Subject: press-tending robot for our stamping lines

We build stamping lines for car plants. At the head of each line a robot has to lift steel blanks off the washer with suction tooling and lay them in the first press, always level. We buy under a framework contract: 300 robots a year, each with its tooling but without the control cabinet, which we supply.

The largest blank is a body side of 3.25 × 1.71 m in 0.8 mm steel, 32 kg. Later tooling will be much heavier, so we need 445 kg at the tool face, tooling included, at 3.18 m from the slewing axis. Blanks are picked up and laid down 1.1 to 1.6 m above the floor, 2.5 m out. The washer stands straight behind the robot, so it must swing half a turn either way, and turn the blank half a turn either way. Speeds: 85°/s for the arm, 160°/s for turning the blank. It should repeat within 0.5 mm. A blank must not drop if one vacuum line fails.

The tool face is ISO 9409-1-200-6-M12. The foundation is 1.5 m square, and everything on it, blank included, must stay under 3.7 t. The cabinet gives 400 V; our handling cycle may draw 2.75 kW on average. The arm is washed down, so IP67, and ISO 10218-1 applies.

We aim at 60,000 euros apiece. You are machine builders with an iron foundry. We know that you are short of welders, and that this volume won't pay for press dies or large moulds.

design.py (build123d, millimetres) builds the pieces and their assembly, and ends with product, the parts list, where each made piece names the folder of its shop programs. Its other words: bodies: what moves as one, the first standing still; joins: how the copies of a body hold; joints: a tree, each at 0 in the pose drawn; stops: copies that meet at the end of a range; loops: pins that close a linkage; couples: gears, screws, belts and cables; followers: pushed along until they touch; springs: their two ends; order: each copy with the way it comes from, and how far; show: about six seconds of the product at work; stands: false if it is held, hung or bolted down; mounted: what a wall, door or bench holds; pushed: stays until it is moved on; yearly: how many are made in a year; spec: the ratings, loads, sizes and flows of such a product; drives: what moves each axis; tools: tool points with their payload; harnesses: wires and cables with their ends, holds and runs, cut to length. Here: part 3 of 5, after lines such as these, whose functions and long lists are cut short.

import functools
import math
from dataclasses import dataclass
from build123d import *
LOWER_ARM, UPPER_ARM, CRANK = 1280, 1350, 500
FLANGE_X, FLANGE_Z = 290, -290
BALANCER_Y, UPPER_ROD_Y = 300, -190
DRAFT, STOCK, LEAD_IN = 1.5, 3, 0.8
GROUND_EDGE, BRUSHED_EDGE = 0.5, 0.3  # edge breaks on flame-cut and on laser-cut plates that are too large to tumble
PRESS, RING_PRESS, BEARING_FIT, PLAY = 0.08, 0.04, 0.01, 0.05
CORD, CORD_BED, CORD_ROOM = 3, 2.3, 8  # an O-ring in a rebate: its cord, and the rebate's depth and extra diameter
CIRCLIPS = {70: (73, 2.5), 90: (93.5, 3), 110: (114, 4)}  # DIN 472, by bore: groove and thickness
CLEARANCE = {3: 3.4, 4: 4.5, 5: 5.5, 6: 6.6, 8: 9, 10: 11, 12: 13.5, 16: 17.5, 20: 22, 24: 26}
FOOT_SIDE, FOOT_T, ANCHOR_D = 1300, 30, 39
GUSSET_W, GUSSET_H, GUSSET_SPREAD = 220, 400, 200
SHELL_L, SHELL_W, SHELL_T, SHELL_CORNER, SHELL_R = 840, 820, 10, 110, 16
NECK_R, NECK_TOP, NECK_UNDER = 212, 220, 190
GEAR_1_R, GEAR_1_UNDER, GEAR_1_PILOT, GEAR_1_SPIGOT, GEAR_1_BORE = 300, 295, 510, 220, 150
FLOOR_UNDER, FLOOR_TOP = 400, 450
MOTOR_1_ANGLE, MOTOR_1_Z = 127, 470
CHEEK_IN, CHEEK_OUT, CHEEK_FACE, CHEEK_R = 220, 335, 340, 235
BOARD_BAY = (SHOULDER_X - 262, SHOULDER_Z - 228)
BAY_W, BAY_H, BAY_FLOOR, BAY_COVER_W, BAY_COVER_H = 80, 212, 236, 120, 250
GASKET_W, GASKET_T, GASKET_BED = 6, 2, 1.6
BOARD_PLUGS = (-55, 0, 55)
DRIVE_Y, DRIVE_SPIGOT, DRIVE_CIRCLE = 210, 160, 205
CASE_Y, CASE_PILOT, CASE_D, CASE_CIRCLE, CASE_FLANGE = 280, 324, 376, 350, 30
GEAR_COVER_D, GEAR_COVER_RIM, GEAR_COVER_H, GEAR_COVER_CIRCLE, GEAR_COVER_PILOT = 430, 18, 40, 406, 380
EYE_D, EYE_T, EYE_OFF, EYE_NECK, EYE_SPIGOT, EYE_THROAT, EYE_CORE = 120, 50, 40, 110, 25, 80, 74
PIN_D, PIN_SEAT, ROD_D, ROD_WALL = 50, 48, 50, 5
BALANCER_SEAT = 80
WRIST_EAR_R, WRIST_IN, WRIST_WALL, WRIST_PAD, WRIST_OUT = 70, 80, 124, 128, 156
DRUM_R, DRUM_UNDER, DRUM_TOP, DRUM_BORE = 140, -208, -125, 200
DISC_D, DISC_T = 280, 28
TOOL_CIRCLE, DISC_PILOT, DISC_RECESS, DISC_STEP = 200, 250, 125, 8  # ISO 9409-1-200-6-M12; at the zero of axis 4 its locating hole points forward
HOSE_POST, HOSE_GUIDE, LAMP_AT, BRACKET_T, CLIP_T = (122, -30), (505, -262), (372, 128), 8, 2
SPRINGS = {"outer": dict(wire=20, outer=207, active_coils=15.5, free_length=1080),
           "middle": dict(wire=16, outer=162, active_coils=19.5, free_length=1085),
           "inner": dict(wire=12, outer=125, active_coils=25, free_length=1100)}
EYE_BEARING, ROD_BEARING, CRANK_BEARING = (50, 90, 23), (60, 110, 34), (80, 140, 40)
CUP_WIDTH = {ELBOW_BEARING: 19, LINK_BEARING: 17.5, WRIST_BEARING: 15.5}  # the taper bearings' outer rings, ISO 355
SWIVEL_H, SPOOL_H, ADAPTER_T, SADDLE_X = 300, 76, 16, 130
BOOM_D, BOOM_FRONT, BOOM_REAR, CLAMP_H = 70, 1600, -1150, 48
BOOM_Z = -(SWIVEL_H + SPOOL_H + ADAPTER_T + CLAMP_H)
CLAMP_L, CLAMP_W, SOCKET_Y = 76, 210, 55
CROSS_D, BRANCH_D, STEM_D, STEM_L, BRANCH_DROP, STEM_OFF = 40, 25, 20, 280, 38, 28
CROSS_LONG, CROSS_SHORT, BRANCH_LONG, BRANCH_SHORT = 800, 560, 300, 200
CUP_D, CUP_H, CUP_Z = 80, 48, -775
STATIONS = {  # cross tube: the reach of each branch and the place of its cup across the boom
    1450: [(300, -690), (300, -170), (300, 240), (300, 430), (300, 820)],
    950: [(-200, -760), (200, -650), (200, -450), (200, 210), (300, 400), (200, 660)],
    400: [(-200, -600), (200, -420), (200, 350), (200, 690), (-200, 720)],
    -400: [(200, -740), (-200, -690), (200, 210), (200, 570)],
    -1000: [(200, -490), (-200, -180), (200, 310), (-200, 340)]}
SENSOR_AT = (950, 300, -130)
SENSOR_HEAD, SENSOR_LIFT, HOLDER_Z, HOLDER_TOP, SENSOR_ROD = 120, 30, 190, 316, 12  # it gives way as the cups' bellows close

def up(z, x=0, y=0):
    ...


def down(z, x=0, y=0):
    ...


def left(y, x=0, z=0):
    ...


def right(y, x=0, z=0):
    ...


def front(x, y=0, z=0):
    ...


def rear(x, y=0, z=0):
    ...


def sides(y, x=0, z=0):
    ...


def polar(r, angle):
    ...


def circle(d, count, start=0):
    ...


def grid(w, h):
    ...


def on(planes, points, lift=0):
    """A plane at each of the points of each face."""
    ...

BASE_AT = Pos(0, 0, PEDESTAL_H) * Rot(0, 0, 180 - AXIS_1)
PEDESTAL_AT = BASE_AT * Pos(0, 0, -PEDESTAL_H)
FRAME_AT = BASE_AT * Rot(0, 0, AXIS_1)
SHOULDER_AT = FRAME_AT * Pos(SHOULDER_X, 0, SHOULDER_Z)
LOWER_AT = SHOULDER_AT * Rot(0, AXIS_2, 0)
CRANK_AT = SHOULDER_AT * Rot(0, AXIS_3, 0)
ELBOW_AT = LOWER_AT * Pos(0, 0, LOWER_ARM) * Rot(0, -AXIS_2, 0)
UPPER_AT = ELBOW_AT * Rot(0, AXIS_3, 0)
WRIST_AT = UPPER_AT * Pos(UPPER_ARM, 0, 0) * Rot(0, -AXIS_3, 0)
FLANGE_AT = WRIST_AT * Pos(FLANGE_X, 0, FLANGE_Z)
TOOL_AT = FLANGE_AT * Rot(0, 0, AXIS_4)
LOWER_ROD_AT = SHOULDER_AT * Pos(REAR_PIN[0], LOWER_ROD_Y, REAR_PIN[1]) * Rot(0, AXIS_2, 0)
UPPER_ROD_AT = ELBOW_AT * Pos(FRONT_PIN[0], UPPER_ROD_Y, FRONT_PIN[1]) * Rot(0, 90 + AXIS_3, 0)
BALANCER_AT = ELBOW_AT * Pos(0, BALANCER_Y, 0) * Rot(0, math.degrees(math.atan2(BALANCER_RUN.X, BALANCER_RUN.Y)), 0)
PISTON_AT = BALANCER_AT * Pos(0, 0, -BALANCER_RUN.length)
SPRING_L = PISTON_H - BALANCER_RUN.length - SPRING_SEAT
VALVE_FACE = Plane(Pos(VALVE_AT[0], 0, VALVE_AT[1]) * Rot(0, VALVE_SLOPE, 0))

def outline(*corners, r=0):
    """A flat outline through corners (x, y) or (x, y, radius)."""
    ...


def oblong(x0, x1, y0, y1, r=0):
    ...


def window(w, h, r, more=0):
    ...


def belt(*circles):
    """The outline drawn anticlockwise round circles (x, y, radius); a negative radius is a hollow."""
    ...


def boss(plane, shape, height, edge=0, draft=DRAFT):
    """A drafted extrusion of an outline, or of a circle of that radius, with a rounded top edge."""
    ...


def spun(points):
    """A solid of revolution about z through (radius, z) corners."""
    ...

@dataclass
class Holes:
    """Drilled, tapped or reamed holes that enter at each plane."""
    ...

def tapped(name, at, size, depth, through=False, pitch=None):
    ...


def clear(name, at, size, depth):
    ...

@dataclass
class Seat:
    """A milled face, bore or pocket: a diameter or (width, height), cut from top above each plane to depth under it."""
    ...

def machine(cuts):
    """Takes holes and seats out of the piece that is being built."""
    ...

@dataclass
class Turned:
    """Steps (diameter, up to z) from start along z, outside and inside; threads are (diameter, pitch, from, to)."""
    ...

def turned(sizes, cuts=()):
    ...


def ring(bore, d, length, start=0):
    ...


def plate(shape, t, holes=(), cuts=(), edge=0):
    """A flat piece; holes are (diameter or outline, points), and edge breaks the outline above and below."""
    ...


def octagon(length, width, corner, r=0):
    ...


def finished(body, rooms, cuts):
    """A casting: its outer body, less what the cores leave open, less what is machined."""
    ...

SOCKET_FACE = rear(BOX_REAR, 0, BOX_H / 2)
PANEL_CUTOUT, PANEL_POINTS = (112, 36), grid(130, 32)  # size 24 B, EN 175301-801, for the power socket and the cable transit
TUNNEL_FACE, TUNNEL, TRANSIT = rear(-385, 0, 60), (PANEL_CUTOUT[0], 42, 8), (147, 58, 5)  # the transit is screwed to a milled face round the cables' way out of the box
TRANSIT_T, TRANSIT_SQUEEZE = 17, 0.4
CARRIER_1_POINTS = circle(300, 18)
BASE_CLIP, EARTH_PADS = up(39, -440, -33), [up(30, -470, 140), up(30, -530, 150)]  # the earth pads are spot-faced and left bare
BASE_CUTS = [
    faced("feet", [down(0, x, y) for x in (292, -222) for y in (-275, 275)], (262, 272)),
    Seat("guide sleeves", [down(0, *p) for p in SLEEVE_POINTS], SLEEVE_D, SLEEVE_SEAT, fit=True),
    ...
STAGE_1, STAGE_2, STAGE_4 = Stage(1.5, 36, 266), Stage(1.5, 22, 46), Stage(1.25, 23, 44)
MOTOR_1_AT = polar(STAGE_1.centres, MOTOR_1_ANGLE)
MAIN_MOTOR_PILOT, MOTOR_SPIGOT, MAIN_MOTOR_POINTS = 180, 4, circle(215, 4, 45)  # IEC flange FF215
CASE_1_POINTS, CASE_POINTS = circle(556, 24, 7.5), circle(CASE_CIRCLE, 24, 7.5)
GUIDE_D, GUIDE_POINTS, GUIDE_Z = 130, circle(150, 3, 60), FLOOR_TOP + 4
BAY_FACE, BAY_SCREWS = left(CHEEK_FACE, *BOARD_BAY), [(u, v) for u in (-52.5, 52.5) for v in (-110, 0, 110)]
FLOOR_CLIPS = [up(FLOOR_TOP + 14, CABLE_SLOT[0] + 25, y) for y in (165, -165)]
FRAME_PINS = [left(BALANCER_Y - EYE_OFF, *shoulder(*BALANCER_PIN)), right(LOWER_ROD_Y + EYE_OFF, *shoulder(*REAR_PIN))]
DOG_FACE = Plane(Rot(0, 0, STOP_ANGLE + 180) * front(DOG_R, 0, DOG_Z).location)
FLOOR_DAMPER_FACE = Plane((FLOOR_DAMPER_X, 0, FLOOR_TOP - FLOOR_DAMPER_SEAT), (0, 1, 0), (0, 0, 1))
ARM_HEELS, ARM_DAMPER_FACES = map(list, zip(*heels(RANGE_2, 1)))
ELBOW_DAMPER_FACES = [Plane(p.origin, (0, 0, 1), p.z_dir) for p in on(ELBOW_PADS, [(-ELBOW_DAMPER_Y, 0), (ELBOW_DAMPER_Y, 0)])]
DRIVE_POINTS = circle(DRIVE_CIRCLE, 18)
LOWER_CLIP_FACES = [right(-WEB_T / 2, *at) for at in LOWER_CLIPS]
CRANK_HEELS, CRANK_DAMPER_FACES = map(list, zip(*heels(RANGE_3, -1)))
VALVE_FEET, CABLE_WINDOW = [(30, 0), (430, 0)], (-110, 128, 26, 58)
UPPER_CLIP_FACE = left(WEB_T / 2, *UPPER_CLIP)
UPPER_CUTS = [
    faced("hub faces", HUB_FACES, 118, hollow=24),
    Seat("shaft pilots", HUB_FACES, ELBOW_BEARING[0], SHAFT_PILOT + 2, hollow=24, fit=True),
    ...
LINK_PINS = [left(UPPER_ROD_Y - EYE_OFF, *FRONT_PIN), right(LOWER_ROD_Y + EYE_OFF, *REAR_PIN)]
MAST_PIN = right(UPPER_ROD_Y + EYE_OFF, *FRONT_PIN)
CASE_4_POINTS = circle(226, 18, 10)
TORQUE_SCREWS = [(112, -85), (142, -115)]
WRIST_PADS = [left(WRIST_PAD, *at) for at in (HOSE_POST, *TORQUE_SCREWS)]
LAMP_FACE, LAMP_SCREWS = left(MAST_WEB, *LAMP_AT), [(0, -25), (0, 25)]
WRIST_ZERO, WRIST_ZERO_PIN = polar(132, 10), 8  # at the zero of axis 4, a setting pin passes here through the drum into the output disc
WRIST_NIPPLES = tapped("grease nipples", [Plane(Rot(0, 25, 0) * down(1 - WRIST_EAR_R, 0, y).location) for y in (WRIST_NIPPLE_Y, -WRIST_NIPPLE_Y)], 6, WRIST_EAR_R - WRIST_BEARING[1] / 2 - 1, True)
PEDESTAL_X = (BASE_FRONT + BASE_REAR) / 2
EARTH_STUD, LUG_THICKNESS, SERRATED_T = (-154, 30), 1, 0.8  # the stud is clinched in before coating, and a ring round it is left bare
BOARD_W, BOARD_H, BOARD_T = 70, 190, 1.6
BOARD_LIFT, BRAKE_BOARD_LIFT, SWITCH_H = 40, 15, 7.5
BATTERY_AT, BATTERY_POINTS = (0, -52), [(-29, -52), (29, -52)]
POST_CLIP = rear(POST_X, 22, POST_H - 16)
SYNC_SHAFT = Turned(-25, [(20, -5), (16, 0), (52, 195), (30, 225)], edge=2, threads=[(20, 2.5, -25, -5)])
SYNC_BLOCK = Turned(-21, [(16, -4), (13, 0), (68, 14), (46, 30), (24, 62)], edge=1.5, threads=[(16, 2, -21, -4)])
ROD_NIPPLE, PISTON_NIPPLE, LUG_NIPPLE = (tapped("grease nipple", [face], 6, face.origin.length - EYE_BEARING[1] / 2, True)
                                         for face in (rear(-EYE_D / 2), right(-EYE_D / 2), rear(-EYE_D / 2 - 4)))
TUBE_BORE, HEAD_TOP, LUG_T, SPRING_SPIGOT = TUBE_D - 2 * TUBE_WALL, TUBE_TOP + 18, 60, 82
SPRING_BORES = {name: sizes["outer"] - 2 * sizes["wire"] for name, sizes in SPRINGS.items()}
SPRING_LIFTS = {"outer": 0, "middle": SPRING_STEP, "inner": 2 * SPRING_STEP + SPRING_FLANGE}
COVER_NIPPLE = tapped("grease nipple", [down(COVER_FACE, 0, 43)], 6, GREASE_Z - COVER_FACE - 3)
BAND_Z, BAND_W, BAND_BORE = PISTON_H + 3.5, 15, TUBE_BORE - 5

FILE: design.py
def balancer_spring(name):
    return ring(SPRING_BORES[name], SPRINGS[name]["outer"], SPRING_L - 2 * SPRING_LIFTS[name])


def make_outer_spring():
    return balancer_spring("outer")


def make_middle_spring():
    return balancer_spring("middle")


def make_inner_spring():
    return balancer_spring("inner")


# Output disc and the wrist's dress
CARRIER_4_D, CARRIER_4_Z = 170, DISC_T - 3
DISC_RINGS = {14: circle(148, 21), DISC_STEP + 10.5: circle(96, 12)}  # the carrier's screws, by the depth of their seats
DISC_SEATS = [down(seat, *p) for seat, points in DISC_RINGS.items() for p in points]
TOOL_POINTS, TOOL_DOWEL = circle(TOOL_CIRCLE, 6, 30), (TOOL_CIRCLE / 2, 0)
OUTPUT_DISC = Turned(0, [(DISC_PILOT - PLAY, DISC_STEP), (DISC_D, DISC_T)], [(DISC_RECESS, DISC_STEP), (50, CARRIER_4_Z), (CARRIER_4_D, DISC_T)], edge=1)
DISC_CUTS = [*[Seat("counterbores", [down(0, *p) for p in points], 17, seat) for seat, points in DISC_RINGS.items()],
             *[clear("carrier screws", [down(seat, *p) for p in points], 10, CARRIER_4_Z - seat) for seat, points in DISC_RINGS.items()],
             Holes("locating hole", [down(0, *TOOL_DOWEL)], 12, 16, False, reamed=True)]
DISC_ZERO = Holes("zero pin hole", [down(DISC_STEP, *WRIST_ZERO)], WRIST_ZERO_PIN, DISC_T - DISC_STEP, reamed=True)
TOOL_THREADS = tapped("tool screws", [down(0, *p) for p in TOOL_POINTS], 12, DISC_T, True)
DISC_JIG = tapped("fixture holes", [down(0, *p) for p in circle(226, 3, 60)], 8, DISC_T, True)
SWIVEL_LUGS = [(FLANGE_X + x, -420) for x in (-42, 42)]
MONITOR_AT, MONITOR_SCREWS = (30, -432), [(-72, 0), (72, 0)]
HOSE_STAY = (138, -195)
TORQUE_ARM_CUTS = [tapped("clip screw", [up(BRACKET_T, *HOSE_STAY)], 8, BRACKET_T, True), tapped("monitor screws", on(up(BRACKET_T, *MONITOR_AT), MONITOR_SCREWS), 5, BRACKET_T, True)]
GUIDE_BAR_SCREWS = [(FLANGE_X + 108, -388), (FLANGE_X + 108, -412)]
GUIDE_BAR_CUTS = [tapped("clip screw", [up(BRACKET_T, *HOSE_GUIDE)], 8, BRACKET_T, True)]
EJECTOR_SCREWS = [(x, y) for x in (60, 340) for y in (-12, 62)]
PLATE_CLIPS = {"arm": (90, 108), "motor": (260, 108), "hose": (494, 82)}
MOTOR_NOTCH = (448, 68)  # the wrist motor swings into this corner of the valve plate while the damper of axis 3 gives
VALVE_PLATE_CUTS = [tapped("ejector screws", on(up(BRACKET_T), EJECTOR_SCREWS), 6, BRACKET_T, True), tapped("clip screws", on(up(BRACKET_T), PLATE_CLIPS.values()), 8, BRACKET_T, True)]
CLIP_SPACER = Turned(0, [(22, 50)], [(CLEARANCE[8], 50)])


def make_output_disc():
    return turned(OUTPUT_DISC, [DISC_JIG, TOOL_THREADS, DISC_ZERO, *DISC_CUTS])


def make_clip_spacer():
    return turned(CLIP_SPACER)


def make_torque_arm():
    shape = outline((-52, -480), (352, -480), (352, -362), (152, -362, 12), (160, -100), (122, -66), (96, -66), (110, -384, 12), (-52, -384), r=6)
    return plate(shape, BRACKET_T, [(CLEARANCE[8], TORQUE_SCREWS + SWIVEL_LUGS)], TORQUE_ARM_CUTS, BRUSHED_EDGE)


def make_guide_bar():
    (x0, z0), (x1, z1) = GUIDE_BAR_SCREWS
    shape = outline((x1 - 15, z1 - 15), (x1 + 15, z1 - 15), (HOSE_GUIDE[0] + 15, HOSE_GUIDE[1] - 55), (HOSE_GUIDE[0] + 15, HOSE_GUIDE[1] + 15),
                    (HOSE_GUIDE[0] - 15, HOSE_GUIDE[1] + 15), (HOSE_GUIDE[0] - 15, HOSE_GUIDE[1] - 42), (x0 + 25, z0 + 15), (x0 - 15, z0 + 15), r=8)
    return plate(shape, BRACKET_T, [(CLEARANCE[8], GUIDE_BAR_SCREWS)], GUIDE_BAR_CUTS)


def make_valve_plate():
    x, y = MOTOR_NOTCH
    shape = outline((0, -35), (x, -35), (x, y), (510, y), (510, 122), (0, 122), r=10)
    return plate(shape, BRACKET_T, [(CLEARANCE[8], VALVE_FEET), (oblong(70, 122, 28, 56, 13), [(0, 0)])], VALVE_PLATE_CUTS, BRUSHED_EDGE)


# Tooling: a boom, cross tubes, and a branch, stem and cup at each place where the blank is held
# The tooling comes off whole by the spool's screws, which stand clear of the boom; a round dowel and a diamond pin at each end of the spool locate it and carry the torque.
# Each diamond pin's lands face the way of turning, so that it takes up 0.12 or more each way in the holes' distance. The swivel's spigot only leads the spool onto its pins.
DIAMOND_LAND, DIAMOND_GRIP, BOOM_DOWEL_L = 2.5, 0.03, 50
SPOOL_CIRCLE, DOWEL_D, DOWEL_SEAT = 124, 12, 14
SPOOL_POINTS, SPOOL_DOWELS = [polar(SPOOL_CIRCLE / 2, side * a) for side in (1, -1) for a in (50, 90, 130)], circle(SPOOL_CIRCLE, 2)
MANIFOLD_SCREWS, TWIN_PITCH = [(0, -42), (0, 42)], 22  # the ports of the two vacuum circuits stand side by side
BOOM_POINTS, SOCKET_POINTS = grid(56, 88), grid(56, 180)  # four screws draw a clamp onto the boom, and two onto each cross tube
CLAMP_POINTS = BOOM_POINTS + SOCKET_POINTS
ADAPTER_SPOOL = Turned(0, [(160, SPOOL_H)], [(84.5, SPOOL_H)], edge=1)
SPOOL_CUTS = [clear("screws", on(up(SPOOL_H), SPOOL_POINTS), 10, SPOOL_H), Holes("dowels", on([up(SPOOL_H), down(0)], SPOOL_DOWELS), DOWEL_D, DOWEL_SEAT, False, reamed=True)]
SADDLE_POINTS = [(way * SADDLE_X + x, y) for way in (1, -1) for x, y in BOOM_POINTS]
ADAPTER_CUTS = [clear("spool screws", on(up(ADAPTER_T), SPOOL_POINTS), 10, ADAPTER_T), tapped("saddle screws", on(up(ADAPTER_T), SADDLE_POINTS), 8, ADAPTER_T, True),
                Holes("dowels", on(up(ADAPTER_T), SPOOL_DOWELS), DOWEL_D, ADAPTER_T, reamed=True)]
BOOM_WALL, CROSS_WALL, BRANCH_WALL, BRANCH_OVER = 5, 3, 3, 30
BOOM_CUTS = [Holes("dowels", [left(BOOM_D / 2, 0, x) for x, _ in SPOOL_DOWELS], DOWEL_D, BOOM_WALL + 1, reamed=True)]
CLAMP_GAP = 1
CLAMP_BORES = [Seat("boom bore", [front(CLAMP_L / 2), rear(-CLAMP_L / 2)], BOOM_D, CLAMP_L / 2 + 0.5), Seat("tube sockets", sides(CLAMP_W / 2), CROSS_D, CLAMP_W / 2 - SOCKET_Y)]
CLAMP_TOP_CUTS = [tapped("screws", on(down(CLAMP_GAP), CLAMP_POINTS), 8, 18), tapped("manifold screws", on(up(CLAMP_H), MANIFOLD_SCREWS), 5, 13)]
CLAMP_CAP_CUTS = [clear("screws", on(up(CLAMP_H), CLAMP_POINTS), 8, CLAMP_H - CLAMP_GAP)]
STEM_THREAD, STEM_BORE = 12, 10.5
STEM = Turned(0, [(STEM_D, STEM_L)], [(STEM_THREAD, 14), (STEM_BORE, STEM_L - 14), (STEM_THREAD, STEM_L)], threads=[(STEM_THREAD, 1.5, 0, 14), (STEM_THREAD, 1.5, STEM_L, STEM_L - 14)])


@dataclass
class CrossClamp:
    """A block that grips tube a along y and, drop under it, tube b along x; a screw draws each slit shut."""
    a: float
    b: float
    drop: float
    length: float
    width: float
    slit: float = 2

    @property
    def top(self):
        return self.a / 2 + 15

    @property
    def bottom(self):
        return -self.drop - self.b / 2 - 15

    @property
    def screws(self):
        return [front(self.length / 2, 0, self.top - 8), left(self.width / 2, 0, self.bottom + 8)]

    @property
    def cuts(self):
        cuts = [Seat("bore a", [left(self.width / 2)], self.a, self.width + 0.5, fit=True), Seat("bore b", [front(self.length / 2, 0, -self.drop)], self.b, self.length + 0.5, fit=True)]
        for face, across in zip(self.screws, (self.length, self.width)):
            cuts += [clear("pinch screw", [face], 6, across / 2 - 1), tapped("pinch thread", [face.offset(-across / 2)], 6, across / 2, True)]
        return cuts


BRANCH_CLAMP, STEM_CLAMP = CrossClamp(CROSS_D, BRANCH_D, BRANCH_DROP, 50, 35), CrossClamp(BRANCH_D, STEM_D, STEM_OFF, 35, 30)


def cross_clamp(c):
    with BuildPart() as part:
        with BuildSketch(up(c.bottom)):
            Rectangle(c.length, c.width)
        extrude(amount=c.top - c.bottom)
        machine(c.cuts)
        Box(c.slit, c.width, c.top, align=(Align.CENTER, Align.CENTER, Align.MIN), mode=Mode.SUBTRACT)
        with Locations((0, 0, c.bottom)):
            Box(c.length, c.slit, -c.bottom - c.drop, align=(Align.CENTER, Align.CENTER, Align.MIN), mode=Mode.SUBTRACT)
    return part.part


def make_branch_clamp():
    return cross_clamp(BRANCH_CLAMP)


def make_stem_clamp():
    return cross_clamp(STEM_CLAMP)


def boom_clamp(cuts):
    with BuildPart() as part:
        with BuildSketch(up(CLAMP_GAP)):
            Rectangle(CLAMP_L, CLAMP_W)
        extrude(amount=CLAMP_H - CLAMP_GAP)
        machine(CLAMP_BORES + cuts)
    return part.part


def make_boom_clamp():
    return boom_clamp(CLAMP_TOP_CUTS)


def make_boom_clamp_cap():
    return boom_clamp(CLAMP_CAP_CUTS)


def make_adapter_spool():
    return turned(ADAPTER_SPOOL, SPOOL_CUTS)


def make_adapter_plate():
    half = SADDLE_X + CLAMP_L / 2 + 16
    return plate(oblong(-half, half, -CLAMP_W / 2, CLAMP_W / 2, 15), ADAPTER_T, [(70, [(0, 0)])], ADAPTER_CUTS, BRUSHED_EDGE)


def make_boom():
    return finished(ring(BOOM_D - 2 * BOOM_WALL, BOOM_D, BOOM_FRONT - BOOM_REAR, BOOM_REAR), [], BOOM_CUTS)


def make_cross_tube():
    return ring(CROSS_D - 2 * CROSS_WALL, CROSS_D, CROSS_LONG, SOCKET_Y)


def make_short_cross_tube():
    return ring(CROSS_D - 2 * CROSS_WALL, CROSS_D, CROSS_SHORT, SOCKET_Y)


def make_branch_tube():
    return ring(BRANCH_D - 2 * BRANCH_WALL, BRANCH_D, BRANCH_SHORT + 2 * BRANCH_OVER, -BRANCH_OVER)


def make_long_branch_tube():
    return ring(BRANCH_D - 2 * BRANCH_WALL, BRANCH_D, BRANCH_LONG + 2 * BRANCH_OVER, -BRANCH_OVER)


def make_stem():
    return turned(STEM)


# Bought parts
def solid(*bodies, cuts=(), less=()):
    with BuildPart() as part:
        for body in bodies:
            add(body)
        for body in less:
            add(body, mode=Mode.SUBTRACT)
        machine(cuts)
    return part.part


def block(x0, x1, y0, y1, z0, z1, r=0):
    return boss(up(z0), oblong(x0, x1, y0, y1, r), z1 - z0, draft=0)


def stud(plane, d, length):
    return boss(plane, d / 2, length, draft=0)


def hexagon(plane, across, length):
    return boss(plane, outline(*circle(across / math.cos(math.radians(30)), 6)), length, draft=0)


@functools.cache
def screw(d, length):
    """ISO 4762 socket cap screw."""
    head, key = {3: (5.5, 2.5), 4: (7, 3), 5: (8.5, 4), 6: (10, 5), 8: (13, 6), 10: (16, 8), 12: (18, 10), 16: (24, 14), 20: (30, 17)}[d]
    r = d / 2
    return solid(spun([(0, -length), (r - 0.4, -length), (r, 0.4 - length), (r, 0), (head / 2, 0), (head / 2, 0.9 * d), (head / 2 - 0.1 * d, d), (0, d)]),
                 less=[hexagon(up(0.45 * d), key, d)])

@functools.cache
def bolt(d, length):
    """ISO 4017 hexagon bolt."""
    return solid(stud(down(0), d, length), hexagon(up(0), 1.5 * d, 0.625 * d))


@functools.cache
def set_screw(d, length):
    """ISO 4026 set screw, or a plug like it."""
    return solid(stud(down(0), d, length), less=[hexagon(down(0), d / 2, 0.4 * length)])


def diamond_pin(length, head):
    """Locating pin with a round shank to press in, and a head of this diameter that is relieved to two lands, on its y axis."""
    r, land, waist = head / 2, DIAMOND_LAND / 2, 0.38 * DOWEL_D
    crest = math.sqrt(r * r - land * land)
    with BuildPart() as part:
        with BuildSketch():
            Circle((DOWEL_D + DIAMOND_GRIP) / 2)
        extrude(amount=-DOWEL_SEAT)
        with BuildSketch():
            Circle(r)
            tip = crest * waist / (waist - land)
            add(outline((waist, 0), (0, tip), (-waist, 0), (0, -tip)), mode=Mode.INTERSECT)
        extrude(amount=length - DOWEL_SEAT)
        chamfer(part.faces().sort_by(Axis.Z)[-1].edges(), LEAD_IN)
    return part.part


def plain_nut(d, across, height):
    return solid(hexagon(up(0), across, height), less=[stud(up(0), d, height)])


@functools.cache
def nylon_nut(d):
    """ISO 10511 self-locking nut."""
    across, body, height = {3: (5.5, 2.4, 4), 8: (13, 6.8, 9.2), 12: (18, 10.8, 14.4)}[d]
    return solid(hexagon(up(0), across, body), boss(up(body), 0.47 * across, height - body, draft=15), less=[stud(up(0), d, height)])


@functools.cache
def circlip(bore):
    """DIN 472 circlip, as it lies in its groove."""
    d, t = CIRCLIPS[bore]
    eyes = [up(0, *polar(bore / 2 - 3.5, angle)) for angle in (-18, 18)]
    band = ring(0, d, t) - stud(up(0, 1.2), 0.87 * d, t) - block(0, d, -0.14 * d, 0.14 * d, 0, t)
    return solid(band, *[stud(eye, 8, t) for eye in eyes], less=[stud(eye, 3, t) for eye in eyes])


@functools.cache
def bearing(sizes, outer):
    """One ring of a spherical or taper roller bearing; rollers, cage and seals are one with the inner ring"""
    bore, d, w = sizes
    r0, r1, cup = bore / 2, d / 2, CUP_WIDTH.get(sizes, w)
    face, race = r0 + 0.33 * (r1 - r0), r0 + 0.8 * (r1 - r0)
    track = [(race - 2, 1), (race, cup - 1)] if cup < w else [(race - 2, 1), (race, w / 2), (race - 2, w - 1)]
    if outer:
        return solid(spun([(r1, 0), (r1, cup), (track[-1][0], cup), *track[::-1], (track[0][0], 0)]))
    return solid(spun([(r0, 0), (face, 0), (face, 1), *[(r - 0.04, z) for r, z in track], (face, w - 1), (face, w), (r0, w)]))


@functools.cache
def seal(bore, d, w, lip=1):
    """Radial lip seal, DIN 3760; its rim is 0.3 larger than its seat, and the shaft spreads its lip by the amount lip on the radius."""
    r0, r1 = bore / 2, (d + 0.3) / 2
    return solid(spun([(r0 + 1.5, 0), (r1, 0), (r1, w), (r1 - 1.5, w), (r1 - 1.5, 2), (r0 + 3, 2), (r0 + 1.5, w - 1), (r0 - lip, w - 1), (r0 - lip, w - 2.5)]))


@functools.cache
def o_ring(bore, cord):
    with BuildPart() as part:
        Torus((bore + cord) / 2, cord / 2)
    return part.part


@functools.cache
def lock_nut(d):
    """KM lock nut, DIN 981."""
    r = d / 2
    return solid(spun([(r, 0), (r + 5, 0), (r + 7, 1.5), (r + 10, 1.5), (r + 10, 11), (r, 11)]),
                 less=[block(r + 7.5, r + 12, -3, 3, 4.5, 12).rotate(Axis.Z, a) for a in range(0, 360, 90)])


def make_eye_nut_seal():
    """The rubber ring of a sealed lock nut; its lip presses on the eye's bore."""
    r, bore = PIN_D / 2 + 10, EYE_BEARING[1] / 2
    return solid(spun([(r, 1.5), (bore - 2, 1.5), (bore + 0.4, 5.5), (bore + 0.4, 6.5), (bore - 1.5, 6.5), (bore - 3, 4.5), (r, 4.5)]))


def make_grease_nipple():
    """DIN 71412 A, M6."""
    return solid(stud(down(0), 6, 5.5), hexagon(up(0), 7, 3), spun([(0, 3), (2.2, 3), (2.2, 4.5), (3.25, 6), (2, 8), (0, 8)]))


@functools.cache
def clip(d):
    """Rubber-lined P clip, DIN 3016: screw along z, cable along y."""
    centre = clip_centre(d)
    return solid(block(-10, centre.X, -10, 10, 0, CLIP_T), stud(right(10, centre.X, centre.Z), d + 5, 20),
                 less=[stud(right(10, centre.X, centre.Z), d, 20), stud(up(0), 8.4, CLIP_T)])


def clip_centre(d):
    return Vector(d / 2 + 15, 0, d / 2 + 3)


def groove(r, z, way):
    """The corners of an O-ring groove in the face at z, from the inside out."""
    return [(r - 3.2, z), (r - 3.2, z + 3.1 * way), (r + 2, z + 3.1 * way), (r + 2, z)]


@dataclass(frozen=True)
class ShaftEnd:
    """A motor's shaft end, with its key (DIN 6885 A: width, height, length) and the bearing behind it. The pinion is shrunk on, and a screw secures it."""
    d: float
    shoulder: float
    length: float
    key: tuple
    keyway: float
    screw: float
    bearing: tuple

    @property
    def tip(self):
        return self.shoulder - self.length

    @property
    def thread(self):
        return tapped("pinion screw", [down(self.tip)], self.screw, 2.5 * self.screw)

    @property
    def screw_seat(self):
        return down(self.tip - 6)

    def make_key(self):
        w, h, length = self.key
        return solid(boss(front(self.d / 2 - self.keyway, 0, self.tip + self.length / 2), belt((0, (w - length) / 2, w / 2), (0, (length - w) / 2, w / 2)), h, draft=0))


MAIN_SHAFT = ShaftEnd(d=32, shoulder=0, length=58, key=(10, 8, 50), keyway=5, screw=8, bearing=(40, 80, 18))  # DIN 748; its key bears 55 MPa at peak torque
WRIST_MOTOR_SHAFT = ShaftEnd(d=19, shoulder=-6, length=24, key=(6, 6, 22), keyway=3.5, screw=6, bearing=(30, 62, 16))


@dataclass(frozen=True)
class Motor:
    """An AC servo motor with brake and resolver, standing on its flange."""
    name: str
    side: float
    length: float
    pilot: float
    circle: float
    screw: float
    sockets: str
    grams: float
    shaft: ShaftEnd

    FLANGE, COVER = 18, 34

    def socket(self, k):
        """The mouth of the power (0) or signal (1) socket."""
        if self.sockets == "radial":
            return front(self.side / 2 + 30, 36 * k - 18, self.length - 38)
        return (left if self.sockets == "left" else right)(44 if self.sockets == "left" else -44, self.side / 2 + 19, self.length - 20 - 34 * k)

    @functools.cache
    def parts(self):
        s, end, bore = self.side, self.length, round(self.side * 0.4)
        shape, web, air = octagon(s, s, round(s * 0.28), 6), end - 92, round(self.side * 0.26)
        flange, shaft = round(self.circle * 0.88), self.shaft
        inner, outer, width = shaft.bearing
        journal, seat, mouth = inner / 2 - 0.04, outer / 2, inner / 2 + 8
        box = block(s / 2 - 2, s / 2 + (18 if self.sockets == "radial" else 38), -34, 34, end - 72, end - 2, 4)
        seam = end - self.COVER
        cover = solid(boss(up(seam), shape, self.COVER, 5, 0), stud(down(seam), 2 * bore - PLAY, 3), less=[stud(up(seam - 3), 2 * bore - 6, self.COVER - 3), box])  # without its screws
        housing = solid(boss(up(0), octagon(flange, flange, 10), self.FLANGE, draft=0), stud(down(0), self.pilot - PLAY, MOTOR_SPIGOT), boss(up(0), shape, seam, 1, 0),
                        box, *[stud(self.socket(k).offset(-14), 26 - 6 * k, 14) for k in (0, 1)],
                        less=[spun([(0, -5), (mouth, -5), (mouth, 1), (inner / 2 + 1, 1), (inner / 2 + 1, 4), (seat, 4), (seat, 4 + width), (bore, 4 + width),
                                    (bore, web), (31, web), (31, web + 16), (bore, web + 16), (bore, end - 6), (0, end - 6)])],
                        cuts=[clear("screws", on(up(self.FLANGE), circle(self.circle, 4, 45)), self.screw, self.FLANGE)])
        stator = solid(spun([(air + 4, 23), (bore - 5, 23), (bore - 5, 36), (bore, 36), (bore, web - 16), (bore - 5, web - 16), (bore - 5, web - 3),
                             (air + 4, web - 3), (air + 4, web - 16), (air + 1, web - 16), (air + 1, 36), (air + 4, 36)]))
        rotor = solid(spun([(0, shaft.tip), (shaft.d / 2, shaft.tip), (shaft.d / 2, shaft.shoulder, 1), (journal, shaft.shoulder), (journal, 36), (air, 36), (air, web - 16),
                            (14.96, web - 16), (14.96, web + 52), (10, web + 52), (10, end - 12), (0, end - 12)]), less=[shaft.make_key()], cuts=[shaft.thread])
        return {"housing": housing, "cover": cover, "stator": stator, "rotor": rotor, "front bearing": ring(*shaft.bearing, 4), "rear bearing": ring(30, 62, 16, web),
                "brake": ring(31, 2 * bore - 10, 38, web + 16), "resolver": ring(21, 52, 26, web + 54)}


MOTOR_1 = Motor("AC servo motor 400 V 30 Nm 3000 rpm with 24 V brake, resolver and thermistor", 176, 270, MAIN_MOTOR_PILOT, 215, 12, "right", 26000, MAIN_SHAFT)
MOTOR_2 = Motor("AC servo motor 400 V 42 Nm 3000 rpm with 24 V brake, resolver and thermistor", 176, 280, MAIN_MOTOR_PILOT, 215, 12, "radial", 29000, MAIN_SHAFT)
MOTOR_4 = Motor("AC servo motor 400 V 12 Nm 4500 rpm with 24 V brake, resolver and thermistor", 130, 195, 130, 165, 10, "left", 12000, WRIST_MOTOR_SHAFT)
MOTOR_SHARES = {"housing": 0.32, "cover": 0.05, "stator": 0.28, "rotor": 0.21, "front bearing": 0.01, "rear bearing": 0.01, "brake": 0.11, "resolver": 0.01}
CARRIER_1_THREADS = tapped("base screws", on(down(NECK_TOP), CARRIER_1_POINTS), 16, 34)
CARRIER_4_THREADS = tapped("disc screws", [down(CARRIER_4_Z, *p) for points in DISC_RINGS.values() for p in points], 10, 19.5)
MOTOR_4_FACE = up(DRUM_TOP - FLANGE_Z)
CASE_4_THREADS = tapped("motor screws", on(MOTOR_4_FACE, circle(MOTOR_4.circle, 4, 45)), 10, 15)
CASE_4_FLANGE, DRIVE_SCREW_Y, CASE_RING = 32, DRIVE_Y + 105, CASE_Y - 10
CENTRE_GEAR_Z, PLANET_WELL = FLOOR_UNDER + 6, 42
DRAIN_1 = tapped("drain plug", [Plane(Rot(0, 0, 250) * front(252, 0, 252).location)], 20, 22, pitch=1.5)
PLUGS_4 = tapped("fill and drain plugs", [up(MOTOR_4_FACE.origin.Z, -84), rear(-124, 0, 66)], 12, 13, pitch=1.5)


def pinion(shaft, hub, stage, reach):
    """Its teeth take the last 22 of its reach from the motor's flange: on the small pinions, beyond the shaft's end and the keyway."""
    seat, bore, (w, h, _) = shaft.screw_seat.origin.Z, shaft.d / 2 - 0.01, shaft.key
    hole, head = CLEARANCE[shaft.screw] / 2, 0.75 * shaft.screw + 1
    return solid(ring(0, stage.tips, 22, -reach), ring(0, 2 * hub, shaft.shoulder + reach - 22, 22 - reach),
                 less=[spun([(0, -reach - 1), (head, -reach - 1), (head, seat), (hole, seat), (hole, shaft.tip - 0.5), (bore, shaft.tip - 0.5),
                             (bore, shaft.shoulder - 1.2), (bore + 1.2, shaft.shoulder), (0, shaft.shoulder)]),
                       block(0, shaft.d / 2 - shaft.keyway + h + 0.3, -w / 2, w / 2, shaft.tip, shaft.shoulder)])


@functools.cache
def gearbox_1():
    """Hollow cycloidal reducer: the carrier stands on the base and the case turns with the frame."""
    top, bore = FLOOR_UNDER, GEAR_1_BORE / 2
    carrier = solid(spun([(bore, NECK_TOP - 8), (GEAR_1_SPIGOT / 2 - 0.03, NECK_TOP - 8), (GEAR_1_SPIGOT / 2 - 0.03, NECK_TOP), *groove(187, NECK_TOP, 1), (214, NECK_TOP),
                          (214, 232), (254, 236), (262, 278), (190, 278), (190, top - 6), (107.5, top - 6), (107.5, top - 28), (100, top - 28), (100, top - 30), (bore, top - 30)]),
                    less=[stud(DRAIN_1.at[0], 28, 15), stud(DRAIN_1.at[0].offset(-185), 16, 185)], cuts=[CARRIER_1_THREADS, DRAIN_1])
    case = solid(spun([(208, GEAR_1_UNDER), (GEAR_1_R, GEAR_1_UNDER), (GEAR_1_R, top), *groove(262, top, -1)[::-1], (GEAR_1_PILOT / 2 - 0.03, top),
                       (GEAR_1_PILOT / 2 - 0.03, top + 5), (247, top + 5), (247, top - 4), (212, top - 4), (212, top + 5), (196, top + 5), (196, top - 4), (206, top - 4),
                       (206, top - 8), (225, top - 8), (225, 312), (208, 312)]),
                 less=[stud(up(GEAR_1_UNDER, *p), 38, 72) for p in circle(2 * GEAR_1_R - 4, 24)], cuts=[clear("screws", on(up(top), CASE_1_POINTS), 12, top - GEAR_1_UNDER)])
    return {"carrier": carrier, "case": case, "lower bearing": ring(380.1, 450, 26, 312), "upper bearing": ring(380.1, 450, 26, top - 34),
            "pin ring": ring(420, 450, 28, 338), "seal": solid(seal(380, 416, 15, 2.2).moved(Pos(0, 0, GEAR_1_UNDER + 1))),
            "centre gear": solid(ring(GEAR_1_BORE, STAGE_1.roots, 20, CENTRE_GEAR_Z), ring(GEAR_1_BORE, 212, 12, top - 5.95),
                                 ring(GEAR_1_BORE, 170 - PLAY, 24, top - 29)),
            "centre bearing": ring(170, 215, 22, top - 28), "pinion": pinion(MAIN_SHAFT, 25, STAGE_1, MOTOR_1_Z - CENTRE_GEAR_Z)}


@functools.cache
def gearbox_2():
    """Cycloidal reducer of axes 2 and 3: the case sits in a cheek and the carrier drives the arm or the crank."""
    face, end = DRIVE_Y, CHEEK_FACE - 6
    well = end - PLANET_WELL
    carrier = solid(spun([(0, face - 6), (DRIVE_SPIGOT / 2 - 0.03, face - 6), (DRIVE_SPIGOT / 2 - 0.03, face), *groove(87, face, 1), *groove(122, face, 1),
                          (130, face), (130, end), (88, end), (88, well), (20, well), (20, well - 6), (0, well - 6)]),
                    *[stud(up(well, *p), STAGE_2.roots, 18) for p in circle(102, 3)],
                    less=[stud(up(DRIVE_SCREW_Y, *p), 26, 20) for p in DRIVE_POINTS], cuts=[clear("screws", on(up(DRIVE_SCREW_Y), DRIVE_POINTS), 16, DRIVE_SCREW_Y - face)])
    r = CASE_PILOT / 2 - 0.03
    case = solid(spun([(146, face + 12), (r, face + 12), (r, CASE_Y), (CASE_D / 2, CASE_Y), (CASE_D / 2, CASE_Y + CASE_FLANGE), (r, CASE_Y + CASE_FLANGE),
                       (r, end - 4), (152, end - 4), (152, face + 28), (146, face + 28)]), less=[ring(CASE_PILOT - 6.2, CASE_D, 4.8, CASE_RING - 2.4)],
                 cuts=[clear("screws", on(up(CASE_Y + CASE_FLANGE), CASE_POINTS), 12, CASE_FLANGE)])
    return {"carrier": carrier, "case": case, "inner bearing": ring(260.1, 304, 24, face + 28), "outer bearing": ring(260.1, 304, 24, end - 28),
            "pin ring": ring(284, 304, end - face - 80, face + 52), "seal": solid(seal(260, 292, 14, 2).moved(Pos(0, 0, face + 13))), "pinion": pinion(MAIN_SHAFT, 26, STAGE_2, CHEEK_FACE + GEAR_COVER_H - well)}


@functools.cache
def gearbox_4():
    """Cycloidal reducer of the wrist, with its motor flange."""
    seat, top, r = DRUM_UNDER - FLANGE_Z, DRUM_TOP - FLANGE_Z, DRUM_BORE / 2 - 0.03
    under, end = seat - CASE_4_FLANGE, top - 54
    carrier = solid(spun([(0, CARRIER_4_Z), *groove(32, CARRIER_4_Z, 1), (CARRIER_4_D / 2 - 0.03, CARRIER_4_Z), (CARRIER_4_D / 2 - 0.03, under - 1), (80, under - 1),
                          (80, end), (17, end), (17, end - 10), (0, end - 10)]), *[stud(up(end, *p), STAGE_4.roots, 16) for p in circle(84, 3)], cuts=[CARRIER_4_THREADS])
    case = solid(spun([(92, under), (124, under), (124, seat), *groove(103.5, seat, -1)[::-1], (r, seat), (r, top), (MOTOR_4.pilot / 2, top),
                       (MOTOR_4.pilot / 2, top - MOTOR_SPIGOT - CORD_BED), (22, top - MOTOR_SPIGOT - CORD_BED), (22, top - 25), (92, top - 25)]),
                 less=[stud(p.offset(-34), 8, 34) for p in PLUGS_4.at], cuts=[clear("screws", on(up(seat), CASE_4_POINTS), 10, CASE_4_FLANGE), CASE_4_THREADS, PLUGS_4])
    return {"carrier": carrier, "case": case, "lower bearing": ring(160.1, 184, 16, under + 12), "upper bearing": ring(160.1, 184, 16, end - 16),
            "pin ring": ring(172, 184, end - under - 44, under + 28), "seal": solid(seal(160, 184, 10, 1.5).moved(Pos(0, 0, under + 1))), "pinion": pinion(WRIST_MOTOR_SHAFT, 18, STAGE_4, 56)}


SWIVEL_THREADS = tapped("spool screws", on(down(-SWIVEL_H), SPOOL_POINTS), 10, 21)
SWIVEL_OUTLETS = [front(96, 0, -285), rear(-96, 0, -285), right(-96, 0, -285)]
SWIVEL_INLET, SWIVEL_SOCKET = Plane((126, 0, -222), (0, 1, 0), (4, 0, 3)), rear(-98, 0, -255)
STATOR_THREADS = tapped("brackets", [left(WRIST_PAD, x - FLANGE_X, z - FLANGE_Z) for x, z in SWIVEL_LUGS] + [left(32, x - FLANGE_X, z - FLANGE_Z) for x, z in GUIDE_BAR_SCREWS], 8, 18)
EJECTOR_PORTS = {"air": down(-4, 108, 42), "signal": down(-4, 84, 42), "vacuum": front(366, 39, 32), "input": front(366, 50, 58)}


def twin_ports(planes):
    return on(planes, circle(TWIN_PITCH, 2))


def make_swivel_rotor():
    flange = [(0, 0), (DISC_PILOT / 2, 0), (DISC_PILOT / 2, 6), (DISC_D / 2, 6), (DISC_D / 2, -25), (55, -25), (55, -268), (84, -268), (84, -SWIVEL_H), (41.95, -SWIVEL_H),
              (41.95, -SWIVEL_H - 5), (0, -SWIVEL_H - 5)]
    return solid(spun(flange), *[stud(p.offset(-20), 20, 20) for p in twin_ports(SWIVEL_OUTLETS[:2]) + SWIVEL_OUTLETS[2:]],
                 cuts=[clear("screws", on(up(0), TOOL_POINTS), 12, 25), SWIVEL_THREADS,
                       Holes("locating holes", [up(0, *TOOL_DOWEL), *on(down(-SWIVEL_H), SPOOL_DOWELS)], DOWEL_D + PLAY, DOWEL_SEAT + 2, False)])


def make_swivel_stator():
    lugs = [stud(left(60, x - FLANGE_X, z - FLANGE_Z), 26, WRIST_PAD - 60) for x, z in SWIVEL_LUGS]
    return solid(stud(up(-267.9), 172, 222), block(70, 124, -32, 32, -136, -87, 6), *lugs, stud(SWIVEL_INLET.offset(-62), 62, 62), stud(SWIVEL_SOCKET.offset(-20), 16, 20),
                 less=[stud(up(-270), 110.1, 240), stud(down(-267.9), 300, 60)], cuts=[STATOR_THREADS])


def make_ejector_block():
    """Valve terminal with four vacuum ejectors, their silencers and vacuum switches; each pair serves one circuit."""
    ports = [p for name, port in EJECTOR_PORTS.items() for p in (twin_ports(port) if name == "vacuum" else [port])]
    slices = [block(x, x + 30, -2, 52, 40, 96, 4) for x in range(112, 240, 36)]
    silencers = [stud(up(96, x + 15, 25), 20, 20) for x in range(112, 240, 36)]
    return solid(block(50, 350, -22, 72, 0, 8, 6), block(70, 330, -14, 64, 8, 42, 6), block(48, 104, -2, 62, 30, 122, 5), block(262, 354, 14, 64, 16, 74, 8),
                 *slices, *silencers, *[stud(p.offset(-14), 18, 14) for p in ports],
                 less=[stud(up(8, *p), 16, 130) for p in EJECTOR_SCREWS], cuts=[clear("screws", on(up(8), EJECTOR_SCREWS), 6, 8)])


def manifold_port(way, k):
    return (left if way > 0 else right)(way * 60, 16 * (k - 1.5), 12)


def make_manifold():
    """Two galleries, which serve the side ports in turn: either circuit's cups alone hold the blank."""
    ports = [stud(manifold_port(way, k).offset(-10), 13, 10) for way in (1, -1) for k in range(4)]
    return solid(block(-34, 34, -52, 52, 0, 24, 4), *[stud(p, 19, 88) for p in twin_ports(front(-44, 0, 12))], *ports, cuts=[clear("screws", on(up(24), MANIFOLD_SCREWS), 5, 24)])


def make_suction_cup():
    r = CUP_D / 2
    return solid(spun([(r, 0), (r, 3), (24, 12), (r - 6, 20, 2), (22, 27), (r - 12, 33, 2), (12, 38), (12, CUP_H), (6, CUP_H), (6, CUP_H + STEM_THREAD), (3, CUP_H + STEM_THREAD),
                       (3, 33), (22, 31), (17, 26), (26, 20), (18, 12), (r - 4, 0)]))


def make_stem_fitting():
    return solid(stud(down(0), STEM_THREAD, STEM_THREAD), hexagon(up(0), 17, 8), stud(up(8), 14, 20), stud(rear(0, 0, 20), 13, 22), less=[stud(up(-STEM_THREAD), 6, STEM_THREAD + 22), stud(rear(0, 0, 20), 5, 22)])


def make_sheet_sensor():
    r, top, shoulder_z = SENSOR_ROD / 2, CUP_H + STEM_L, HOLDER_Z - SENSOR_LIFT
    return solid(spun([(0, 0), (38, 0), (38, 10), (26, 16), (26, SENSOR_HEAD), (8, SENSOR_HEAD), (8, shoulder_z), (r, shoulder_z), (r, HOLDER_TOP),
                       (STEM_D / 2 - 1, HOLDER_TOP), (STEM_D / 2 - 1, top), (0, top)]))


def make_sensor_holder():
    return ring(SENSOR_ROD + PLAY, STEM_D, HOLDER_TOP - HOLDER_Z, HOLDER_Z)


def make_sensor_spring():
    return ring(STEM_D - 3.2, STEM_D, HOLDER_Z - SENSOR_HEAD)


def make_sheet_monitor():
    return solid(block(-80, 80, -44, 44, 0, 4, 4), block(-62, 62, -44, 44, 4, 48, 6), cuts=[clear("screws", on(up(4), MONITOR_SCREWS), 5, 4)])


def make_lamp():
    return solid(block(-36, 36, -36, 36, 0, 4, 6), boss(up(4), oblong(-36, 36, -36, 36, 10), 66, 6),
                 less=[stud(up(4, *p), 12, 70) for p in LAMP_SCREWS], cuts=[clear("screws", on(up(4), LAMP_SCREWS), 5, 4)])


def make_power_socket():
    return solid(block(-70, 70, -22, 22, 0, 5, 4), block(-60, 60, -21, 21, 5, 29, 4), block(-54, 54, -17, 17, -26, 0, 3),
                 less=[block(-56, 56, -18, 18, 12, 30, 3)], cuts=[clear("screws", on(up(5), PANEL_POINTS), 4, 5)])


def make_round_socket(bore):
    return solid(stud(down(0), 25, 20), hexagon(up(0), 30, 5), stud(up(5), 23, 20), less=[stud(up(10), bore, 20)])


def make_socket_nut():
    return solid(hexagon(up(0), 30, 5), less=[stud(up(0), 25, 5)])


def make_grommet(bore):
    wall = BAY_FLOOR - CHEEK_IN
    return solid(spun([(bore / 2, 3), (19, 3), (19, 0), (17, 0), (17, -wall), (12, -wall), (bore / 2, -4)]))


def make_cable_transit():
    """A split frame whose halves are screwed together and squeeze a rubber insert round each line; its twelve ways are drawn as one"""
    return plate(window(*TRANSIT), TRANSIT_T, [(MAIN_CLIP_D, [(0, 0)]), (CLEARANCE[5], PANEL_POINTS)])


def make_transit_gasket():
    return plate(window(*TRANSIT), GASKET_T, [(window(*TUNNEL), [(0, 0)]), (CLEARANCE[5], PANEL_POINTS)])


def serrated_washer(d, outside):
    """DIN 6798 A, pressed flat."""
    return solid(ring(d + 0.4, outside, SERRATED_T), less=[block(outside / 2 - 1.2, outside, -0.2, 0.2, 0, SERRATED_T).rotate(Axis.Z, a) for a in range(0, 360, 30)])


def make_button():
    tip = SWITCH_H + 0.5 - BRAKE_BOARD_LIFT
    return solid(spun([(0, 9), (5, 9), (8, 6), (8, 4), (6.2, 4), (6.8, 2), (6.2, 0), (3, 0), (3, tip), (0, tip)]))


def make_battery():
    return solid(block(-34, 34, -6, 6, 0, 2, 3), block(-23, 23, -27, 27, 0, 17, 4), cuts=[clear("screws", on(up(2), [(u, 0) for u, _ in BATTERY_POINTS]), 3, 2)])


def make_board_spacer(length):
    return solid(hexagon(up(0), 5.5, length), less=[stud(up(0), 3, 7), stud(down(length), 3, 7)])


def make_end_cap(d, w):
    r = d / 2 + 0.5
    return solid(spun([(0, w), (r, w), (r, 0), (r - 3, 0), (r - 3, w - 2), (0, w - 2)]))


def make_piston_band():
    return solid(ring(BAND_BORE, TUBE_BORE - 0.2, BAND_W), less=[block(0, TUBE_BORE, -2, 2, 0, BAND_W)])


def make_blank():
    """The sheet that the cups carry: a body side's blank."""
    return plate(outline((-1400, -560), (-700, -830), (1850, -830), (1850, 880), (350, 880), (-1400, 440), r=60), 0.8)


def make_tube_plug(d, wall):
    r = d / 2
    return solid(spun([(0, 5), (r - 2, 5), (r, 0), *[(r - wall + 0.6 * (k % 2), -3 * k) for k in range(5)], (r - wall - 3, -12), (r - wall - 3, 2), (0, 2)]))


# Where the pieces sit
def at(frame, planes, turn=0):
    return [frame * p.location * Rot(0, 0, turn) for p in (planes if isinstance(planes, list) else [planes])]


def copies(piece, places, lift=0):
    return [place * Pos(0, 0, lift) * piece for place in places]


# Screws are of class 12.9 and tightened to torque; they, the lock nuts and the screwed-in shafts and rod go in with threadlocker.
SCREWS = {"Carrier 1 screw": (16, 60), "Frame screw": (12, 130), "Cable guide screw": (6, 20), "Box cover screw": (6, 12), "Connector plate screw": (6, 12),
          "Power socket screw": (4, 10), "Case screw": (12, 55), "Carrier screw": (16, 130), "Gear cover screw": (10, 30), "Motor screw": (12, 35),
          "Dog screw": (20, 110), "Pinion screw": (8, 20), "Wrist pinion screw": (6, 16), "Earth screw": (8, 12), "Transit screw": (5, 30), "Guard screw": (4, 16),
          "Post clip screw": (8, 70), "Keeper screw": (16, 40), "Wrist tie screw": (12, 280),
          "Damper screw": (8, 20), "Damper block screw": (12, 30), "Board cover screw": (6, 12), "Board screw": (3, 6), "Cable post screw": (8, 16),
          "Clip screw": (8, 12), "Short clip screw": (8, 10), "Long clip screw": (8, 60), "Rod pin screw": (12, 35), "Link cap screw": (6, 16),
          "Wrist gearbox screw": (10, 50), "Disc screw": (10, 25), "Wrist motor screw": (10, 30), "Lamp screw": (5, 10), "Valve plate screw": (8, 20),
          "Ejector screw": (6, 16), "Swivel screw": (12, 45), "Bracket screw": (8, 20), "Monitor screw": (5, 10), "Spool screw": (10, 110),
          "Saddle screw": (8, 110), "Boom clamp screw": (8, 65), "Manifold screw": (5, 35), "Long pinch screw": (6, 45), "Pinch screw": (6, 30)}


def screws(name, places, lift=0):
    return copies(screw(*SCREWS[name]), places, lift)


STAND_AT = PEDESTAL_AT * Pos(PEDESTAL_X, 0, 0)
GUSSETS = [STAND_AT * Rot(0, 0, a) * right(y + SHELL_T / 2, (SHELL_W if a % 180 else SHELL_L) / 2, FOOT_T).location
           for a in range(0, 360, 90) for y in (-GUSSET_SPREAD, GUSSET_SPREAD)]
SOCKETS_AT, TUNNEL_AT = at(BASE_AT, [SOCKET_FACE, TUNNEL_FACE])
TRANSIT_AT, EARTH_STUD_AT = TUNNEL_AT * Pos(0, 0, GASKET_T - TRANSIT_SQUEEZE), SOCKETS_AT * down(0, *EARTH_STUD).location
DRIVE_SIDES = at(SHOULDER_AT, sides(0))
CARRIERS = at(LOWER_AT, left(0)) + at(CRANK_AT, right(0))
GEAR_COVERS = [side * Pos(0, 0, CHEEK_FACE) * Rot(0, 0, a) for side, a in zip(DRIVE_SIDES, (0, 180))]
MOTORS_1 = at(FRAME_AT, up(MOTOR_1_Z, *MOTOR_1_AT))
MOTORS_2 = [cover * Pos(0, 0, GEAR_COVER_H) * Rot(0, 0, 90) for cover in GEAR_COVERS]
MOTORS_4 = at(FLANGE_AT, MOTOR_4_FACE)
MOTOR_PLACES = MOTORS_1 + MOTORS_2 + MOTORS_4
COVER_AT, DOG_AT = at(FRAME_AT, [BAY_FACE, DOG_FACE])
MEASUREMENT_AT, BRAKE_BOARD_AT = COVER_AT * down(-BOARD_LIFT).location, COVER_AT * Pos(0, 0, -BRAKE_BOARD_LIFT - BOARD_T)
GROMMETS = at(FRAME_AT, on(left(BAY_FLOOR, *BOARD_BAY), [(0, v) for v in BOARD_PLUGS]))
DAMPERS = at(LOWER_AT, ARM_DAMPER_FACES) + at(CRANK_AT, CRANK_DAMPER_FACES) + at(LOWER_AT, ELBOW_DAMPER_FACES) + at(FRAME_AT, FLOOR_DAMPER_FACE)
ROD_PINS = at(CRANK_AT, right(0, -CRANK)) + at(UPPER_AT, left(0, -CRANK))
ELBOW_SIDES, WRIST_SIDES = at(UPPER_AT, sides(0)), at(UPPER_AT, sides(0, UPPER_ARM))
EYES = at(FRAME_AT, FRAME_PINS) + at(ELBOW_AT, LINK_PINS) + at(WRIST_AT, MAST_PIN) + at(UPPER_AT, left(BALANCER_Y - EYE_OFF))
ROD_EYES = [rod * Plane((0, 0, z), (0, 0, -1 if z else 1), (0, way, 0)).location
            for rod, z, way in ((LOWER_ROD_AT, 0, -1), (LOWER_ROD_AT, LOWER_ARM, -1), (UPPER_ROD_AT, 0, 1), (UPPER_ROD_AT, UPPER_ARM, -1))]
KEEPER_AT = EYES[0] * down(-BALANCER_SEAT).location
PISTON_EYE_AT, LUG_AT = PISTON_AT * left(0).location * Rot(0, 0, -90), BALANCER_AT * left(0).location * Rot(0, 0, 90)
NIPPLES = at(PISTON_EYE_AT, PISTON_NIPPLE.at) + [p for k in (0, 2, 1, 3) for p in at(ROD_EYES[k], ROD_NIPPLE.at)] + at(LUG_AT, LUG_NIPPLE.at)
NIPPLES += at(BALANCER_AT, COVER_NIPPLE.at) + at(WRIST_AT, WRIST_NIPPLES.at)
VALVES_AT = UPPER_AT * VALVE_FACE.offset(BRACKET_T).location
MAIN_CLIP_D, ARM_CLIP_D, FLOOR_CLIP_D, MOTOR_CLIP_D, HOSE_D, BUS_D, SIGNAL_D = 36, 22, 20, 16, 48, 7.6, 7.3
CLIP_SPACERS = at(FRAME_AT * Pos(0, 0, GUIDE_Z), POST_CLIP) + at(WRIST_AT, WRIST_PADS[0]) + at(WRIST_AT, left(WRIST_PAD + BRACKET_T, *HOSE_STAY), 150)
MAIN_CLIPS = at(BASE_AT, BASE_CLIP, 90) + [CLIP_SPACERS[0] * Pos(0, 0, CLIP_SPACER.end)]
ARM_CLIPS = at(LOWER_AT, LOWER_CLIP_FACES, 180) + at(UPPER_AT, UPPER_CLIP_FACE, 90)
FLOOR_CLIP_PLACES = at(FRAME_AT, FLOOR_CLIPS, 180)
MOTOR_CLIPS = at(VALVES_AT, on(up(0), [PLATE_CLIPS["arm"], PLATE_CLIPS["motor"]]), 90)
MOTOR_CLIPS += at(CLIP_SPACERS[1], up(CLIP_SPACER.end), -75)
HOSE_CLIPS = at(VALVES_AT, up(0, *PLATE_CLIPS["hose"]), 145) + [CLIP_SPACERS[2] * Pos(0, 0, CLIP_SPACER.end)] + at(WRIST_AT, left(40, *HOSE_GUIDE))
BOOM_AT = TOOL_AT * Pos(0, 0, BOOM_Z)
SWIVEL_PINS, BOOM_PINS = (at(TOOL_AT, on(face, SPOOL_DOWELS)) for face in (up(-SWIVEL_H), down(-SWIVEL_H - SPOOL_H)))
BOOM_CLAMPS, SADDLES = ([BOOM_AT * Pos(x, 0, 0) for x in row] for row in (STATIONS, (SADDLE_X, -SADDLE_X)))
CUPS = [(x, reach, y) for x, cups in STATIONS.items() for reach, y in cups]
BRANCH_SPOTS = [*CUPS, SENSOR_AT]
BRANCHES = [BOOM_AT * Pos(x, y, 0) * Rot(0, 0, 180 * (reach < 0)) * Pos(0, -STEM_OFF, 0) for x, reach, y in BRANCH_SPOTS]
BRANCH_ENDS = [p for b, (_, reach, _) in zip(BRANCHES, BRANCH_SPOTS) for p in at(b, [front(abs(reach) + BRANCH_OVER, 0, -BRANCH_DROP), rear(-BRANCH_OVER, 0, -BRANCH_DROP)])]
STEM_CLAMPS = [b * Plane((abs(reach), 0, -BRANCH_DROP), (0, 0, 1), (0, -1, 0)).location for b, (_, reach, _) in zip(BRANCHES, BRANCH_SPOTS)]
STEMS = [TOOL_AT * Pos(x + reach, y, CUP_Z) * Rot(0, 0, math.degrees(math.atan2(y - math.copysign(300, y), reach))) for x, reach, y in BRANCH_SPOTS]


def branch_tubes(length):
    return [b * front(0, 0, -BRANCH_DROP).location for b, (_, reach, _) in zip(BRANCHES, BRANCH_SPOTS) if abs(reach) == length]


def each(places, planes):
    return [p for place in places for p in at(place, planes)]


# The product's lists
def named(piece, *numbers):
    return [f"{piece}-{n}" for n in numbers]

def many(piece, last, first=1):
    return named(piece, *range(first, last + 1))


def point(frame, *p):
    return [round(v, 3) for v in (frame * Pos(*p or (0, 0, 0))).position]


def way(frame, *d):
    return [round(v, 6) for v in ((frame * Pos(*d or (0, 0, 1))).position - frame.position).normalized()]


def thread(male, d, pitch, z0, z1):
    return {"male": male, "d": d, "pitch": pitch, "from": [0, 0, z0], "to": [0, 0, z1]}


def tapped_in(*cuts):
    return [{"male": False, "d": c.d, "pitch": c.pitch, "from": point(p.location), "to": point(p.location, 0, 0, -c.depth)} for c in cuts for p in c.at]


def threads_of(sizes, male=True):
    return [thread(male, *t) for t in sizes.threads]


def cut(cuts, name):
    return next(c for c in cuts if c.name == name)


def made(material, finish, *names, **more):
    return {n: {"folder": n.lower().replace(" ", "_"), "material": material, "finish": finish, **more} for n in names}


def bought(name, grams, finish="steel", material="steel", **more):
    return {"bought": name, "grams": round(grams, 2), "finish": finish, "material": material, **more}


def unit(prefix, name, grams, shares, looks):
    return {f"{prefix} {part}": bought(name, grams * share, *looks.get(part, ())) for part, share in shares.items()}


def bearings(prefix, name, grams):
    return unit(prefix, name, grams, {"inner": 0.6, "outer": 0.4}, {})


WHITE, BLACK, RUBBER = "#eef0ee paint", "black paint", ("black rubber", "rubber NBR")
RATIOS = {"axis 1": 185, "axis 2": 204, "axis 3": 204, "axis 4": 156}
MOTOR_LOOKS = {"housing": (WHITE, "aluminium"), "cover": (WHITE, "aluminium"), "stator": ("copper",), "brake": ("blackened steel",), "resolver": ("brass",)}
GEAR_LOOKS = {"case": (WHITE,), "carrier": (WHITE,), "seal": RUBBER, "pin ring": ("blackened steel",)}
# The pinions come on their motors, and are listed with the reducers that they mesh in
GEAR_1_SHARES = {"carrier": 0.47, "case": 0.31, "lower bearing": 0.045, "upper bearing": 0.045, "pin ring": 0.024, "seal": 0.001, "centre gear": 0.095, "centre bearing": 0.009, "pinion": 0.001}
GEAR_2_SHARES = {"carrier": 0.64, "case": 0.21, "inner bearing": 0.05, "outer bearing": 0.05, "pin ring": 0.045, "seal": 0.002, "pinion": 0.003}
GEAR_4_SHARES = {"carrier": 0.5, "case": 0.416, "lower bearing": 0.028, "upper bearing": 0.028, "pin ring": 0.016, "seal": 0.002, "pinion": 0.01}
SENSOR_PARTS = ("Sheet sensor", "Sensor holder", "Sensor spring")
BALANCER_SPRINGS = [f"{name.capitalize()} spring" for name in SPRINGS]
PIECES = {
    **made("mild steel S235", WHITE, "Foot plate", "Top plate", "Pedestal shell", "Gusset", "Box cover", "Connector plate", "Board cover", "Cable post", "Valve plate", "Damper block"),
    **made("mild steel S235", "grey paint", "Torque arm"),
    **made("mild steel S235", BLACK, "Guide bar"),
    **made("ductile iron", WHITE, "Frame", "Gear cover", "Lower arm", "Crank", "Parallel rod", "Elbow link", "Wrist housing"),
    **made("ductile iron", WHITE, "Base", threads=tapped_in(cut(BASE_CUTS, "calibration shaft"), cut(BASE_CUTS, "calibration block"))),
    **made("ductile iron", WHITE, "Upper arm", threads=tapped_in(cut(UPPER_CUTS, "elbow shaft threads"))),
    **made("cast iron", WHITE, "Counterweight"),
    **made("alloy steel 42CrMo4", "blackened steel", "Dog sleeve"),
    **made("wear steel 450 HB", WHITE, "Stop dog"),
    **made("steel C45", WHITE, "Calibration shaft", threads=threads_of(SYNC_SHAFT)),
    **made("steel C45", WHITE, "Calibration block", threads=threads_of(SYNC_BLOCK)),
    **made("steel C45", WHITE, "Link cap", "Rod pin cap"),
    **made("steel C45", "zinc steel", "Damper sleeve", "Clip spacer", "Pin keeper"),
    **made("steel C45", "steel", "Elbow bushing", "Link spacer", "Wrist spacer", "Eye spacer", "Cable guide", "Guide sleeve"),
    **made("ductile iron", "cast iron", "Piston"),
    **made("steel C45", "blackened steel", "Output disc", "Stop pin"),
